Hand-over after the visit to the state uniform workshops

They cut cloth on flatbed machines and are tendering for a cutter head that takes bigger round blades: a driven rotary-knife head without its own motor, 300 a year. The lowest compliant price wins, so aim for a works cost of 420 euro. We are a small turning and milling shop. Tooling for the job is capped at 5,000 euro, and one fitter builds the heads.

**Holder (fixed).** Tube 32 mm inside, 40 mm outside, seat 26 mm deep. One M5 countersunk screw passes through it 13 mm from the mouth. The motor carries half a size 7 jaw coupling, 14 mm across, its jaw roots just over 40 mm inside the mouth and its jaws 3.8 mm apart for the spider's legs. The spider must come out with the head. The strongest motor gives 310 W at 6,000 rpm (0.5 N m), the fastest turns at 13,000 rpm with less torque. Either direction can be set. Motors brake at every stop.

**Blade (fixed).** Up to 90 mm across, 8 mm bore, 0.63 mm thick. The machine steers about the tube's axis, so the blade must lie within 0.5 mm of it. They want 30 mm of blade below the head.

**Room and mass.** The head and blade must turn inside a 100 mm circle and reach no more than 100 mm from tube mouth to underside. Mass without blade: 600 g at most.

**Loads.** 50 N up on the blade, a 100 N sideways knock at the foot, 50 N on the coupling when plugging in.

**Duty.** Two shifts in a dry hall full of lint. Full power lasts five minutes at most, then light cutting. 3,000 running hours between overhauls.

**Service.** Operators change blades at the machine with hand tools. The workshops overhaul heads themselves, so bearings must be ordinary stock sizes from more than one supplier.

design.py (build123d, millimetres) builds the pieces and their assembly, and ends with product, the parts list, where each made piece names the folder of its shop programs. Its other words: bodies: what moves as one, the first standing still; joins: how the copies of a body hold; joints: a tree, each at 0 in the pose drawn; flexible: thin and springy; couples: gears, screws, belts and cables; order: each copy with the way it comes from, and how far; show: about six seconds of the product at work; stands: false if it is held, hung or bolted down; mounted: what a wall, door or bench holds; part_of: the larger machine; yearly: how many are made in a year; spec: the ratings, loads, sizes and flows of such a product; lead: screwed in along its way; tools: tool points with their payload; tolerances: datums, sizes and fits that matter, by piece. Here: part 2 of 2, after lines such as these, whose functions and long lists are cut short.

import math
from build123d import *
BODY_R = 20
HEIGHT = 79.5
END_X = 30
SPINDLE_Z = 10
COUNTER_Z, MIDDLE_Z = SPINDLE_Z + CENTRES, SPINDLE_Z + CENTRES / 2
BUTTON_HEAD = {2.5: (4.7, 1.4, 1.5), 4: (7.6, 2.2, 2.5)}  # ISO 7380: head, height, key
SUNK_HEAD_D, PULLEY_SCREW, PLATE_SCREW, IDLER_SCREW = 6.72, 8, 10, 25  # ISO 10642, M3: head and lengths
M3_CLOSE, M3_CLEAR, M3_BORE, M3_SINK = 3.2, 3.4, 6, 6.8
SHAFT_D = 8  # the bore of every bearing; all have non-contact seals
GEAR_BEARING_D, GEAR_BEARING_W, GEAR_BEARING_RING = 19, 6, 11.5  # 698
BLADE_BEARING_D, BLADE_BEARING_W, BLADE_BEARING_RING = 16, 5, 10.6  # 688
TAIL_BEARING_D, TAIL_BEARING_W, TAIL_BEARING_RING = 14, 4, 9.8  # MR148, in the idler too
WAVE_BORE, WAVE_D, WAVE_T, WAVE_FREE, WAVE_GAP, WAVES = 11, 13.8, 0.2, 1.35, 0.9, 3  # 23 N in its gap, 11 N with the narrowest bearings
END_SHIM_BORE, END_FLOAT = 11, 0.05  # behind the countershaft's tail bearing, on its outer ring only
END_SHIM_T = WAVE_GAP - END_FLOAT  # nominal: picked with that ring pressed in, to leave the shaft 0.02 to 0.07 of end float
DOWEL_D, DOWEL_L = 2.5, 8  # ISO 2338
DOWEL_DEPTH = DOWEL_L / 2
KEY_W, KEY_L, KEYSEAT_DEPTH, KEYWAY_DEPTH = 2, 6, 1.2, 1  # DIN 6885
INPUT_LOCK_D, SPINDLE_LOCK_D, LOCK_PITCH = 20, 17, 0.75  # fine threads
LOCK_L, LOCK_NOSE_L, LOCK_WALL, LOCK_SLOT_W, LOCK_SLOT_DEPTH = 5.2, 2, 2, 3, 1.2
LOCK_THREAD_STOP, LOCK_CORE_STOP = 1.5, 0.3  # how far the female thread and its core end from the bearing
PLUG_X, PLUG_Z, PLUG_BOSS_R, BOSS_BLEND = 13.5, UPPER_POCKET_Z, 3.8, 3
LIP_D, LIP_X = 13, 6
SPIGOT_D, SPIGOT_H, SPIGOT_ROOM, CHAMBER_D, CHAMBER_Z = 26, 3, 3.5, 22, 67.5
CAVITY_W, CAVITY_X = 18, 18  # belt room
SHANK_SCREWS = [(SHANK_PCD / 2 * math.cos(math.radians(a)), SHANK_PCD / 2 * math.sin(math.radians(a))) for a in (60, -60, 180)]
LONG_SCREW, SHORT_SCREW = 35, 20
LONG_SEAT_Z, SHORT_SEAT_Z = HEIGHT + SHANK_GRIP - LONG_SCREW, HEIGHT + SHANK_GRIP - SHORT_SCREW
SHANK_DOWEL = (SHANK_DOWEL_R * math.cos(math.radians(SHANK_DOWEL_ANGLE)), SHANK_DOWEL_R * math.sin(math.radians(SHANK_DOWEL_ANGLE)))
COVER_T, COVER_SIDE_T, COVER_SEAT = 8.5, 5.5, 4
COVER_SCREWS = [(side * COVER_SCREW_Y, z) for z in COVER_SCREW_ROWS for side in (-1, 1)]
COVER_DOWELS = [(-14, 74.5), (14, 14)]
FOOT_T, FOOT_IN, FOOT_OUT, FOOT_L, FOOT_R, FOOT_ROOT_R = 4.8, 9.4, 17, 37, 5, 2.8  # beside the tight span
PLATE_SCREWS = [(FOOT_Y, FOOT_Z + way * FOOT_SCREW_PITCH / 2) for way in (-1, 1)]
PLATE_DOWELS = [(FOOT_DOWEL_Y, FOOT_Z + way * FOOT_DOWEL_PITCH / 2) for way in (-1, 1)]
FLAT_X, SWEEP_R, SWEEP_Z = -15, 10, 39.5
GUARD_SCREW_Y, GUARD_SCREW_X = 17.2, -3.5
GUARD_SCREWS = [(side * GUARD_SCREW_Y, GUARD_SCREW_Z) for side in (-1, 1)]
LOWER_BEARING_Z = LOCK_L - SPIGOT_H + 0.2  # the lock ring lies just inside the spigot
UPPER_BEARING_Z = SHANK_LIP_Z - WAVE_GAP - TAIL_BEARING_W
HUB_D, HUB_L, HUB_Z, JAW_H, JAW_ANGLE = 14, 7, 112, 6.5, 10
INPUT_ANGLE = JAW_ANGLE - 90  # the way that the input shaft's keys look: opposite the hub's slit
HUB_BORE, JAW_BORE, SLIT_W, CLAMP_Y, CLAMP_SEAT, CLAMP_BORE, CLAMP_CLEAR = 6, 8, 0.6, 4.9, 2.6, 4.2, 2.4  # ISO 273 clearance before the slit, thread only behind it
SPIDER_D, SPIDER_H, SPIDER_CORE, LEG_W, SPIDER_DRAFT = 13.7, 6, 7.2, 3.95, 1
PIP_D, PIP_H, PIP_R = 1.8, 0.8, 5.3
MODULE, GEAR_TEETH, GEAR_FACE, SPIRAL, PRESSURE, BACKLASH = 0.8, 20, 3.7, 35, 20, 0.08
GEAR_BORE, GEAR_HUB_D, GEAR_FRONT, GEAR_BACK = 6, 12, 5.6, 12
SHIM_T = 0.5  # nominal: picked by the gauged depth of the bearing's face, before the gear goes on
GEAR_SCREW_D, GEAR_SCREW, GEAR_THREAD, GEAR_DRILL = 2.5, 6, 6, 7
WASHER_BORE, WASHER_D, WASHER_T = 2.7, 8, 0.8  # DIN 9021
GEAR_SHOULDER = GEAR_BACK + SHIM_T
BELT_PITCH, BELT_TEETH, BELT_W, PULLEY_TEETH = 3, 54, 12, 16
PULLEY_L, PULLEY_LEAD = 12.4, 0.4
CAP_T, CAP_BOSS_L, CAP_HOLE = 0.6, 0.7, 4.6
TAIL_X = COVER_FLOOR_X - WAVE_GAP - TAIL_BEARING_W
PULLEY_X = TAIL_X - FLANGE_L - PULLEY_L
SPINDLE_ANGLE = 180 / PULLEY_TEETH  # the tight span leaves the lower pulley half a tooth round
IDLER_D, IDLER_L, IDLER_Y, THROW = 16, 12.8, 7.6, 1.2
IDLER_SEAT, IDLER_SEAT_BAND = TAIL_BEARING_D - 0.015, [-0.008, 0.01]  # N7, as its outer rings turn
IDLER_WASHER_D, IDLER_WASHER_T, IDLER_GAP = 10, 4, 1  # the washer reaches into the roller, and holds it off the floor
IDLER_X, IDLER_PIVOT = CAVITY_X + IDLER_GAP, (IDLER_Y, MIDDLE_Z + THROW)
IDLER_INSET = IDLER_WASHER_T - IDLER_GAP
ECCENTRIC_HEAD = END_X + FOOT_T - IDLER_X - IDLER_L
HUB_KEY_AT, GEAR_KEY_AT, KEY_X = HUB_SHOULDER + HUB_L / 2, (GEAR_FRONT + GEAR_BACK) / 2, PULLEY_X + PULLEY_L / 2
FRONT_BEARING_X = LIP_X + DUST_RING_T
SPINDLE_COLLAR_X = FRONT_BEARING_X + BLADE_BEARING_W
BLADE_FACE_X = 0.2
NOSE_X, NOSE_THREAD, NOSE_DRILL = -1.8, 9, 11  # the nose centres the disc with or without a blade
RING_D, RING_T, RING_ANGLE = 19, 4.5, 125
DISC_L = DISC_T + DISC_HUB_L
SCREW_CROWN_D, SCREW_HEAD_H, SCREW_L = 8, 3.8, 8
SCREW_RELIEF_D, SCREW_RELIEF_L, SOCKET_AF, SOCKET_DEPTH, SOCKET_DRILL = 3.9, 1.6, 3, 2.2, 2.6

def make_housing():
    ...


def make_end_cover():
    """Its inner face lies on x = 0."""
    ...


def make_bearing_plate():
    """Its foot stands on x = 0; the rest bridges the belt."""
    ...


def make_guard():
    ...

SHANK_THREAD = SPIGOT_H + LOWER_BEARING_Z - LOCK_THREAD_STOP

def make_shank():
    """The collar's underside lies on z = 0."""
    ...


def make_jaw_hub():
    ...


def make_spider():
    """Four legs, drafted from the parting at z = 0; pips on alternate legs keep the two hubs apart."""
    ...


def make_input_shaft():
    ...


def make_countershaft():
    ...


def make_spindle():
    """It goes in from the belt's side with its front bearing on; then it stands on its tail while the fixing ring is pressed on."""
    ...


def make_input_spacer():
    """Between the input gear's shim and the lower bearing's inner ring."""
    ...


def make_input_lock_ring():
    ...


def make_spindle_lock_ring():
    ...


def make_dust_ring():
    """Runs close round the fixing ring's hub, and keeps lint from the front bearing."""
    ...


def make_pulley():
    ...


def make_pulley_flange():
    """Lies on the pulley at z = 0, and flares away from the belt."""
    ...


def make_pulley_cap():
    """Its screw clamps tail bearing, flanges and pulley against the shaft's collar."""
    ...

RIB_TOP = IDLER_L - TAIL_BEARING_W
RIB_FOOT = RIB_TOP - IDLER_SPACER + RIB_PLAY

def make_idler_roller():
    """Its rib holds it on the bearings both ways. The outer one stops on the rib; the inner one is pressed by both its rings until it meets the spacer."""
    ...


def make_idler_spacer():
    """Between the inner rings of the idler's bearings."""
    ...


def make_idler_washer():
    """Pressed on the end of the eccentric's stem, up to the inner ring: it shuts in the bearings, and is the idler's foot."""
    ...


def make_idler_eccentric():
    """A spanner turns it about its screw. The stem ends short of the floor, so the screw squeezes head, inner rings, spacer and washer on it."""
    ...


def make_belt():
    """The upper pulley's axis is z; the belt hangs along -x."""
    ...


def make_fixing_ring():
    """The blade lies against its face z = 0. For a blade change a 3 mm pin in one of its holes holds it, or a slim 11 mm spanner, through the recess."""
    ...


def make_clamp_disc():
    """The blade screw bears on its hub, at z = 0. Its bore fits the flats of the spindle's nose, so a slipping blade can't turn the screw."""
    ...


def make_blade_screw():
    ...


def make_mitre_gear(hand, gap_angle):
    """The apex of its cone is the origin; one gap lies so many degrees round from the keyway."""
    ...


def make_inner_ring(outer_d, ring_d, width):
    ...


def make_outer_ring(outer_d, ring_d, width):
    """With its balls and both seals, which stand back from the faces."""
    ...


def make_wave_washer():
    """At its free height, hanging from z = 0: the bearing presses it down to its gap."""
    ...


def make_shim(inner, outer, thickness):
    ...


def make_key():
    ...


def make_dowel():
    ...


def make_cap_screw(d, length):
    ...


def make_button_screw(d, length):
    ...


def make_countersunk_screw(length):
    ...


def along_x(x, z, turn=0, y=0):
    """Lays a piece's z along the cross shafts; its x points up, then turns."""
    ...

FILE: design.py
if __name__ == "__main__":
    apex = Pos(0, 0, COUNTER_Z) * Rot(0, 0, INPUT_ANGLE)
    counter, spindle, idler = along_x(0, COUNTER_Z), along_x(0, SPINDLE_Z, SPINDLE_ANGLE), along_x(IDLER_X, MIDDLE_Z, y=IDLER_Y)
    coupling = Pos(0, 0, HUB_Z) * Rot(0, 0, JAW_ANGLE)
    flipped, radial, sunk = Rot(180, 0, 0), Rot(0, 90, 0), Pos(0, 0, (SUNK_HEAD_D - M3_SINK) / 2)
    gear_bearings = [Pos(0, 0, HEIGHT + LOWER_BEARING_Z), counter * Pos(0, 0, GEAR_SHOULDER)]
    tail_bearings = [Pos(0, 0, HEIGHT + UPPER_BEARING_Z), counter * Pos(0, 0, TAIL_X), spindle * Pos(0, 0, TAIL_X)]
    idler_bearings = [idler * Pos(0, 0, IDLER_INSET), idler * Pos(0, 0, IDLER_L - TAIL_BEARING_W)]
    flanges = [counter * Pos(0, 0, PULLEY_X + PULLEY_L), spindle * Pos(0, 0, PULLEY_X + PULLEY_L), spindle * Pos(0, 0, PULLEY_X) * flipped]
    keyed = [(counter, SHAFT_D, KEY_X), (spindle, SHAFT_D, KEY_X), (apex, HUB_BORE, HUB_KEY_AT), (apex, GEAR_BORE, GEAR_KEY_AT), (counter, GEAR_BORE, GEAR_KEY_AT)]
    gear_inner, gear_outer = (make(GEAR_BEARING_D, GEAR_BEARING_RING, GEAR_BEARING_W) for make in (make_inner_ring, make_outer_ring))
    blade_inner, blade_outer = (make(BLADE_BEARING_D, BLADE_BEARING_RING, BLADE_BEARING_W) for make in (make_inner_ring, make_outer_ring))
    tail_inner, tail_outer = (make(TAIL_BEARING_D, TAIL_BEARING_RING, TAIL_BEARING_W) for make in (make_inner_ring, make_outer_ring))
    pulley, flange, pulley_cap, key, dowel = make_pulley(), make_pulley_flange(), make_pulley_cap(), make_key(), make_dowel()
    shim, gear_washer, wave_washer = make_shim(GEAR_BORE, GEAR_HUB_D, SHIM_T), make_shim(WASHER_BORE, WASHER_D, WASHER_T), make_wave_washer()
    gear_screw, pulley_screw, plate_screw = make_button_screw(GEAR_SCREW_D, GEAR_SCREW), make_countersunk_screw(PULLEY_SCREW), make_countersunk_screw(PLATE_SCREW)
    m3x10, long_screw = make_cap_screw(3, 10), make_cap_screw(3, LONG_SCREW)

    assembly = Compound(children=[
        make_housing(),  # Housing-1
        Pos(END_X, 0, 0) * make_end_cover(),  # End cover-1
        Pos(END_X, 0, 0) * make_bearing_plate(),  # Bearing plate-1
        make_guard(),  # Guard-1
        Pos(0, 0, HEIGHT) * make_shank(),  # Shank-1
        coupling * make_jaw_hub(),  # Jaw hub-1
        coupling * Pos(0, 0, HUB_L + PIP_H + SPIDER_H / 2) * make_spider(),  # Spider-1
        coupling * Pos(-CLAMP_SEAT, CLAMP_Y, HUB_L / 2) * Rot(0, -90, 0) * make_cap_screw(2, 6),  # Clamp screw-1
        apex * make_input_shaft(),  # Input shaft-1
        counter * make_countershaft(),  # Countershaft-1
        spindle * make_spindle(),  # Spindle-1
        *[place * gear_inner for place in gear_bearings],  # Gear bearing inner ring
        *[place * gear_outer for place in gear_bearings],  # Gear bearing outer ring
        spindle * Pos(0, 0, FRONT_BEARING_X) * blade_inner,  # Blade bearing inner ring-1
        spindle * Pos(0, 0, FRONT_BEARING_X) * blade_outer,  # Blade bearing outer ring-1
        *[place * tail_inner for place in tail_bearings],  # Tail bearing inner ring
        *[place * tail_outer for place in tail_bearings],  # Tail bearing outer ring
        *[place * Pos(0, 0, TAIL_BEARING_W + WAVE_GAP) * wave_washer for place in tail_bearings[::2]],  # Wave washer
        tail_bearings[1] * Pos(0, 0, TAIL_BEARING_W) * make_shim(END_SHIM_BORE, TAIL_BEARING_D, END_SHIM_T),  # End shim-1
        gear_bearings[0] * flipped * make_input_lock_ring(),  # Input lock ring-1
        along_x(SPINDLE_COLLAR_X, SPINDLE_Z) * make_spindle_lock_ring(),  # Spindle lock ring-1
        along_x(LIP_X, SPINDLE_Z) * make_dust_ring(),  # Dust ring-1
        apex * Pos(0, 0, GEAR_SHOULDER) * make_input_spacer(),  # Input spacer-1
        apex * make_mitre_gear(1, -INPUT_ANGLE),  # Input gear-1
        counter * make_mitre_gear(-1, 180 / GEAR_TEETH),  # Counter gear-1
        *[axis * Pos(0, 0, GEAR_BACK) * shim for axis in (apex, counter)],  # Gear shim
        *[axis * Pos(0, 0, GEAR_FRONT - WASHER_T) * gear_washer for axis in (apex, counter)],  # Gear washer
        *[axis * Pos(0, 0, GEAR_FRONT - WASHER_T) * flipped * gear_screw for axis in (apex, counter)],  # Gear screw
        *[axis * Pos(d / 2 - KEYSEAT_DEPTH, 0, at) * radial * key for axis, d, at in keyed],  # Key
        *[axis * Pos(0, 0, PULLEY_X) * pulley for axis in (counter, spindle)],  # Pulley
        *[place * flange for place in flanges],  # Pulley flange
        counter * Pos(0, 0, KEY_X - BELT_W / 2) * make_belt(),  # Belt-1
        *[place * Pos(0, 0, TAIL_BEARING_W) * pulley_cap for place in tail_bearings[1:]],  # Pulley cap
        *[place * Pos(0, 0, TAIL_BEARING_W + CAP_T) * sunk * pulley_screw for place in tail_bearings[1:]],  # Pulley screw
        idler * make_idler_roller(),  # Idler roller-1
        *[place * tail_inner for place in idler_bearings],  # Idler bearing inner ring
        *[place * tail_outer for place in idler_bearings],  # Idler bearing outer ring
        idler_bearings[0] * Pos(0, 0, TAIL_BEARING_W) * make_idler_spacer(),  # Idler spacer-1
        idler * Pos(0, 0, -IDLER_GAP) * make_idler_washer(),  # Idler washer-1
        idler * Pos(0, 0, IDLER_L) * make_idler_eccentric(),  # Idler eccentric-1
        idler * Pos(THROW, 0, IDLER_L + ECCENTRIC_HEAD) * sunk * make_countersunk_screw(IDLER_SCREW),  # Idler screw-1
        along_x(BLADE_FACE_X, SPINDLE_Z, RING_ANGLE) * make_fixing_ring(),  # Fixing ring-1
        spindle * Pos(0, 0, BLADE_FACE_X - DISC_L) * make_clamp_disc(),  # Clamp disc-1
        spindle * Pos(0, 0, BLADE_FACE_X - DISC_L) * make_blade_screw(),  # Blade screw-1
        Pos(*SHANK_DOWEL, HEIGHT - DOWEL_DEPTH) * dowel,  # Dowel-1
        *[along_x(END_X - DOWEL_DEPTH, z, y=y) * dowel for y, z in COVER_DOWELS + PLATE_DOWELS],  # Dowel
        *[Pos(x, y, LONG_SEAT_Z) * flipped * long_screw for x, y in SHANK_SCREWS[:2]],  # Long shank screw
        Pos(*SHANK_SCREWS[2], SHORT_SEAT_Z) * flipped * make_cap_screw(3, SHORT_SCREW),  # Short shank screw-1
        *[along_x(END_X + FOOT_T, z, y=y) * sunk * plate_screw for y, z in PLATE_SCREWS],  # Plate screw
        *[along_x(END_X + COVER_SEAT, z, y=y) * m3x10 for y, z in COVER_SCREWS],  # Cover screw
        *[along_x(GUARD_SCREW_X, z, y=y) * flipped * m3x10 for y, z in GUARD_SCREWS],  # Guard screw
        Pos(PLUG_X, -BODY_R, PLUG_Z) * Rot(90, 0, 0) * make_button_screw(4, 6),  # Lubricant screw-1
    ])

UP, DOWN, OUT, IN = [0, 0, 1], [0, 0, -1], [1, 0, 0], [-1, 0, 0]
ANODISED = {"material": "aluminium 6061-T6", "finish": "satin anodised aluminium"}
STAINLESS = {"material": "stainless steel 303", "finish": "stainless steel"}
SMALL_BEARING = {"bought": "ball bearing MR148 with non-contact seals, 8 x 14 x 4", "material": "bearing steel 100Cr6", "finish": "steel"}
MITRE_GEAR = {"material": "case-hardening steel 16MnCr5", "finish": "steel", "grams": 5.3}
INPUT_KEY_WAY = [math.cos(math.radians(INPUT_ANGLE)), math.sin(math.radians(INPUT_ANGLE)), 0]
SPINDLE_KEY_WAY = [0, -math.sin(math.radians(SPINDLE_ANGLE)), math.cos(math.radians(SPINDLE_ANGLE))]
MESH_LEAD = math.pi * (MODULE * GEAR_TEETH * math.sqrt(2) - GEAR_FACE) / math.tan(math.radians(SPIRAL))
LOCKED_SCREWS = [
    ("Clamp screw-1", "Jaw hub-1"), ("Gear screw-1", "Input shaft-1"), ("Gear screw-2", "Countershaft-1"), ("Pulley screw-1", "Countershaft-1"), ("Pulley screw-2", "Spindle-1"),
    ("Long shank screw-1", "Shank-1"), ("Long shank screw-2", "Shank-1"), ("Short shank screw-1", "Shank-1"), ("Plate screw-1", "Housing-1"), ("Plate screw-2", "Housing-1"),
    ("Idler screw-1", "Housing-1"), ("Input lock ring-1", "Shank-1"), ("Spindle lock ring-1", "Housing-1")]


def bearing(kind, number):
    return [f"{kind} bearing inner ring-{number}", f"{kind} bearing outer ring-{number}"]


def put(copies, way, travel):
    return {"put": copies, "from": way, "travel": travel}


def lock_thread(d, male=True, start=(0, 0, LOCK_NOSE_L), end=(0, 0, LOCK_L)):
    return [{"male": male, "d": d, "pitch": LOCK_PITCH, "from": list(start), "to": list(end)}]


product = {
    "name": "Round-blade cutter head for blades to 90 mm",
    "yearly": 300,
    "part_of": "driven rotary knife of a flatbed cutting machine",
    "stands": False,
    "mounted": ["Shank-1"],
    "pieces": {
        "Housing": {"folder": "housing", **ANODISED,
                    "threads": lock_thread(SPINDLE_LOCK_D, False, (CAVITY_X, 0, SPINDLE_Z), (SPINDLE_COLLAR_X + LOCK_THREAD_STOP, 0, SPINDLE_Z))},
        "End cover": {"folder": "end_cover", **ANODISED},
        "Bearing plate": {"folder": "bearing_plate", **ANODISED},
        "Guard": {"folder": "guard", **ANODISED},
        "Shank": {"folder": "shank", **ANODISED, "threads": lock_thread(INPUT_LOCK_D, False, (0, 0, -SPIGOT_H), (0, 0, SHANK_THREAD - SPIGOT_H))},
        "Jaw hub": {"folder": "jaw_hub", "material": "aluminium 7075-T6", "finish": "polished aluminium"},
        "Spider": {"folder": "spider", "material": "TPU", "finish": "#ee6a08 plastic"},
        "Input shaft": {"folder": "input_shaft", "material": "alloy steel 42CrMo4", "finish": "steel"},
        "Countershaft": {"folder": "countershaft", "material": "alloy steel 42CrMo4", "finish": "steel"},
        "Spindle": {"folder": "spindle", "material": "alloy steel 42CrMo4", "finish": "steel",
                    "threads": [{"male": False, "d": 5, "pitch": 0.8, "from": [0, 0, NOSE_X], "to": [0, 0, NOSE_X + NOSE_THREAD]}]},
        "Input spacer": {"folder": "input_spacer", **STAINLESS},
        "Input lock ring": {"folder": "input_lock_ring", **STAINLESS, "threads": lock_thread(INPUT_LOCK_D)},
        "Spindle lock ring": {"folder": "spindle_lock_ring", **STAINLESS, "threads": lock_thread(SPINDLE_LOCK_D)},
        "Dust ring": {"folder": "dust_ring", "material": "brass C360", "finish": "brass"},
        "Pulley": {"folder": "pulley", "material": "aluminium 7075-T6", "finish": "anodised aluminium"},
        "Pulley flange": {"folder": "pulley_flange", **STAINLESS},
        "Pulley cap": {"folder": "pulley_cap", "material": "alloy steel 42CrMo4", "finish": "blackened steel"},
        "Idler roller": {"folder": "idler_roller", **STAINLESS},
        "Idler spacer": {"folder": "idler_spacer", **STAINLESS},
        "Idler eccentric": {"folder": "idler_eccentric", **STAINLESS},
        "Idler washer": {"folder": "idler_washer", "material": "brass C360", "finish": "brass"},
        "Fixing ring": {"folder": "fixing_ring", "material": "stainless steel 420", "finish": "stainless steel"},
        "Clamp disc": {"folder": "clamp_disc", "material": "brass C360", "finish": "brass"},
        "Blade screw": {"folder": "blade_screw", "material": "alloy steel 42CrMo4", "finish": "brass",
                        "threads": [{"male": True, "d": 5, "pitch": 0.8, "from": [0, 0, SCREW_RELIEF_L], "to": [0, 0, SCREW_L]}]},
        "Input gear": {"bought": "spiral mitre gear, module 0.8, 20 teeth, right hand, case-hardened, bore 6 with keyway", **MITRE_GEAR},
        "Counter gear": {"bought": "spiral mitre gear, module 0.8, 20 teeth, left hand, case-hardened, bore 6 with keyway", **MITRE_GEAR},
        "Belt": {"bought": "timing belt 162-3GT-12, glass cord", "material": "rubber CR", "finish": "black rubber", "grams": 4.9},
        "Gear bearing inner ring": {"bought": "BEARING 698", "grams": 2.3},
        "Gear bearing outer ring": {"bought": "BEARING 698", "grams": 4.9},
        "Blade bearing inner ring": {"bought": "BEARING 688", "grams": 1.3},
        "Blade bearing outer ring": {"bought": "BEARING 688", "grams": 2.7},
        "Tail bearing inner ring": {**SMALL_BEARING, "grams": 0.6},
        "Tail bearing outer ring": {**SMALL_BEARING, "grams": 1.5},
        "Idler bearing inner ring": {**SMALL_BEARING, "grams": 0.6},
        "Idler bearing outer ring": {**SMALL_BEARING, "grams": 1.5},
        "Wave washer": {"bought": "wave washer for bearing preload 11 x 13.8 x 0.2, free height 1.35", "material": "spring steel", "finish": "blackened steel", "grams": 0.1, "flexible": True},
        "Gear shim": {"bought": "shim washer DIN 988 6 x 12 x 0.5", "material": "spring steel", "finish": "steel", "grams": 0.3},
        "End shim": {"bought": "shim rings for a bearing's outer ring 11 x 14, pack of 0.85 in steps of 0.05", "material": "spring steel", "finish": "steel", "grams": 0.4},
        "Gear washer": {"bought": "washer DIN 9021 2.7 x 8 x 0.8", "material": "steel C45", "finish": "blackened steel", "grams": 0.3},
        "Key": {"bought": "parallel key DIN 6885 A 2 x 2 x 6", "material": "steel C45", "finish": "steel", "grams": 0.2},
        "Dowel": {"bought": f"ISO2338 {DOWEL_D}x{DOWEL_L}"},
        "Gear screw": {"bought": f"ISO7380 M{GEAR_SCREW_D}x{GEAR_SCREW}", "finish": "blackened steel"},
        "Clamp screw": {"bought": "ISO4762 M2x6", "finish": "blackened steel"},
        "Pulley screw": {"bought": f"ISO10642 M3x{PULLEY_SCREW}", "finish": "stainless steel"},
        "Plate screw": {"bought": f"ISO10642 M3x{PLATE_SCREW}", "finish": "stainless steel"},
        "Idler screw": {"bought": f"ISO10642 M3x{IDLER_SCREW}", "finish": "stainless steel"},
        "Long shank screw": {"bought": f"ISO4762 M3x{LONG_SCREW}", "finish": "stainless steel"},
        "Short shank screw": {"bought": f"ISO4762 M3x{SHORT_SCREW}", "finish": "stainless steel"},
        # These three come out in service: they are plain, and go in greased, which spares the aluminium threads
        "Cover screw": {"bought": "ISO4762 M3x10", "finish": "stainless steel"},
        "Guard screw": {"bought": "ISO4762 M3x10", "finish": "stainless steel"},
        "Lubricant screw": {"bought": "ISO7380 M4x6", "finish": "stainless steel"},
    },
    "bodies": {
        "head": ["Housing-1"],
        "input": ["Input shaft-1", "Jaw hub-1", "Spider-1", "Clamp screw-1", "Gear bearing inner ring-1", "Tail bearing inner ring-1", "Input spacer-1",
                  "Input gear-1", "Gear shim-1", "Gear washer-1", "Gear screw-1", "Key-3", "Key-4"],
        "countershaft": ["Countershaft-1", "Counter gear-1", "Gear shim-2", "Gear washer-2", "Gear screw-2", "Gear bearing inner ring-2", "Tail bearing inner ring-2",
                         "Key-1", "Key-5", "Pulley-1", "Pulley flange-1", "Pulley cap-1", "Pulley screw-1"],
        "spindle": ["Spindle-1", "Fixing ring-1", "Clamp disc-1", "Blade screw-1", "Blade bearing inner ring-1", "Tail bearing inner ring-3",
                    "Key-2", "Pulley-2", "Pulley flange-2", "Pulley flange-3", "Pulley cap-2", "Pulley screw-2"],
        "idler": ["Idler roller-1", "Idler bearing outer ring-1", "Idler bearing outer ring-2"],
    },
    "joins": [
        ["Jaw hub-1", "Input shaft-1", "clamp"],
        ["Spider-1", "Jaw hub-1", "clamp"],  # a push fit by hand, its soft legs squeezed against the jaws
        ["Fixing ring-1", "Spindle-1", "press"],
        ["Gear bearing inner ring-1", "Input shaft-1", "press"],
        ["Tail bearing inner ring-1", "Input shaft-1", "press"],
        ["Gear bearing inner ring-2", "Countershaft-1", "press"],
        ["Blade bearing inner ring-1", "Spindle-1", "press"],
        *[[f"Idler bearing outer ring-{k}", "Idler roller-1", "press"] for k in (1, 2)],
        ["Idler washer-1", "Idler eccentric-1", "press"],
        *[[f"Dowel-{k}", "Housing-1", "press"] for k in (1, 2, 3, 4, 5)],
        # The blade screw is tightened to 2 N m, on a disc that can't turn; the threads of the drive and the shank have medium thread-locker, which a key undoes
        *[[screw, tapped, "glue"] for screw, tapped in LOCKED_SCREWS],
    ],
    # The head has no motor, cable or board of its own: the holder drives the input through the spider.
    "joints": [
        {"name": "input", "type": "hinge", "on": "head", "moves": "input", "at": [0, 0, HEIGHT], "axis": UP},
        {"name": "countershaft", "type": "hinge", "on": "head", "moves": "countershaft", "at": [KEY_X, 0, COUNTER_Z], "axis": OUT},
        {"name": "spindle", "type": "hinge", "on": "head", "moves": "spindle", "at": [FRONT_BEARING_X, 0, SPINDLE_Z], "axis": OUT},
        {"name": "idler", "type": "hinge", "on": "head", "moves": "idler", "at": [KEY_X, IDLER_Y, MIDDLE_Z], "axis": OUT},
    ],
    "couples": [
        {"follows": "countershaft", "drive": "input", "ratio": -1, "between": ["Counter gear-1", "Input gear-1"]},
        {"follows": "spindle", "drive": "countershaft", "between": ["Pulley-2", "Pulley-1"], "belt": "Belt-1"},
        {"follows": "idler", "drive": "countershaft", "between": ["Idler roller-1", "Pulley-1"], "belt": "Belt-1", "crossed": True},
    ],
    "tools": [{"on": "Fixing ring-1", "at": [BLADE_FACE_X, 0, SPINDLE_Z], "payload_kg": 0.06}],  # a 90 mm carbide blade
    "order": [
        {"group": "input shaft", "steps": [
            {"put": ["Input shaft-1"]},
            put(bearing("Gear", 1), DOWN, 20),
            put(bearing("Tail", 1), UP, 18),
            put(["Key-3"], INPUT_KEY_WAY, 10)]},
        {"group": "shank", "steps": [
            {"put": ["Shank-1"]},
            put(["Wave washer-1"], DOWN, 40),
            put(["@input shaft"], DOWN, 46),
            put(["Input lock ring-1"], DOWN, 15),
            put(["Input spacer-1"], DOWN, 15),
            put(["Gear shim-1"], DOWN, 12),
            put(["Key-4"], DOWN, 10),
            put(["Input gear-1"], DOWN, 12),
            put(["Gear washer-1"], DOWN, 5),
            put(["Gear screw-1"], DOWN, 10)]},
        {"group": "countershaft", "steps": [
            {"put": ["Countershaft-1"]},
            put(bearing("Gear", 2), IN, 16),
            put(["Gear shim-2"], IN, 12),
            put(["Key-1", "Key-5"], UP, 10),
            put(["Counter gear-1"], IN, 12),
            put(["Gear washer-2"], IN, 5),
            put(["Gear screw-2"], IN, 10)]},
        {"group": "spindle", "steps": [
            {"put": ["Spindle-1"]},
            put(bearing("Blade", 1), IN, 16)]},
        {"group": "roller", "steps": [
            {"put": ["Idler roller-1"]},
            put(bearing("Idler", 2), OUT, 8),
            put(["Idler spacer-1"], IN, 12),
            put(bearing("Idler", 1), IN, 10)]},
        {"group": "idler", "steps": [
            {"put": ["Idler eccentric-1"]},
            put(["@roller"], IN, 16),
            put(["Idler washer-1"], IN, 6)]},
        {"put": ["Housing-1"]},
        put(["Dowel-1"], UP, 8),
        put([f"Dowel-{k}" for k in (2, 3, 4, 5)], OUT, 8),
        put(["Dust ring-1"], OUT, 30),
        put(["@spindle"], OUT, 36),
        put(["Spindle lock ring-1"], OUT, 28),
        put(["Fixing ring-1"], IN, 12),
        put(["@shank"], UP, 20),
        put(["Long shank screw-1", "Long shank screw-2", "Short shank screw-1"], DOWN, 90),
        {**put(["@countershaft"], OUT, 32), "lead": -MESH_LEAD, "at": [0, 0, COUNTER_Z]},  # it turns as its spiral teeth slide into mesh
        put(["Pulley flange-3"], OUT, 20),
        {"put": ["Key-2"], "path": [[1.5 * v for v in SPINDLE_KEY_WAY], [16, 0, 0]]},
        put(["Pulley-1", "Pulley-2"], OUT, 20),
        put(["Belt-1"], OUT, 20),
        put(["Pulley flange-1", "Pulley flange-2"], OUT, 8),
        put(bearing("Tail", 2), OUT, 8),
        put(bearing("Tail", 3), OUT, 8),
        put(["Pulley cap-1", "Pulley cap-2"], OUT, 5),
        put(["Pulley screw-1", "Pulley screw-2"], OUT, 12),
        put(["Bearing plate-1"], OUT, 10),
        put(["Plate screw-1", "Plate screw-2"], OUT, 14),
        put(["@idler"], OUT, 22),
        put(["Idler screw-1"], OUT, 30),
        put(["End shim-1", "Wave washer-2"], OUT, 5),
        put(["End cover-1"], OUT, 14),
        put([f"Cover screw-{k}" for k in (1, 2, 3, 4)], OUT, 20),
        put(["Lubricant screw-1"], [0, -1, 0], 12),
        put(["Jaw hub-1"], UP, 12),
        put(["Clamp screw-1"], [-math.cos(math.radians(JAW_ANGLE)), -math.sin(math.radians(JAW_ANGLE)), 0], 14),
        put(["Spider-1"], UP, 12),
        put(["Clamp disc-1"], IN, 8),
        put(["Blade screw-1"], IN, 14),
        put(["Guard-1"], IN, 26),
        put(["Guard screw-1", "Guard screw-2"], IN, 28),
    ],
    "tolerances": {"Idler roller": {"features": [{"at": [IDLER_SEAT / 2, 0, z], "size": IDLER_SEAT_BAND} for z in (RIB_FOOT / 2, (RIB_TOP + IDLER_L) / 2)]}},
    "show": [
        {"move": {"input": 180}, "seconds": 1.5},
        {"move": {"input": 1800}, "seconds": 4.5, "steady": True},
    ],
    "spec": {
        "size": [END_X + COVER_T + BODY_R, 2 * BODY_R + BUTTON_HEAD[4][1], HUB_Z + HUB_L + SPIDER_H + 2 * PIP_H],
        "grams": 450,
        "mates": [["Shank-1", "M5"]],
        # The strongest holder gives 310 W at 6,000 rpm, and at least 85% of it reaches the blade; the losses leave by the skin and through the shank
        "work": [{"drive": "input", "by": "motor", "out": "spindle", "travel": 360, "newtons": 420, "rated": 493}],
        "loads": [
            {"joint": "input", "newton_metres": 0.5},
            {"on": "Fixing ring-1", "newtons": 50, "way": UP, "at": [BLADE_FACE_X, 0, SPINDLE_Z]},  # the blade pressed into the cloth
            {"on": "Guard-1", "newtons": 100, "way": OUT, "at": [FLAT_X, 0, SPINDLE_Z]},  # a knock on the guard's foot
            {"on": "Jaw hub-1", "newtons": 50, "way": DOWN, "at": [0, 0, HUB_Z + HUB_L]}],  # the head pushed into its holder
    },
}
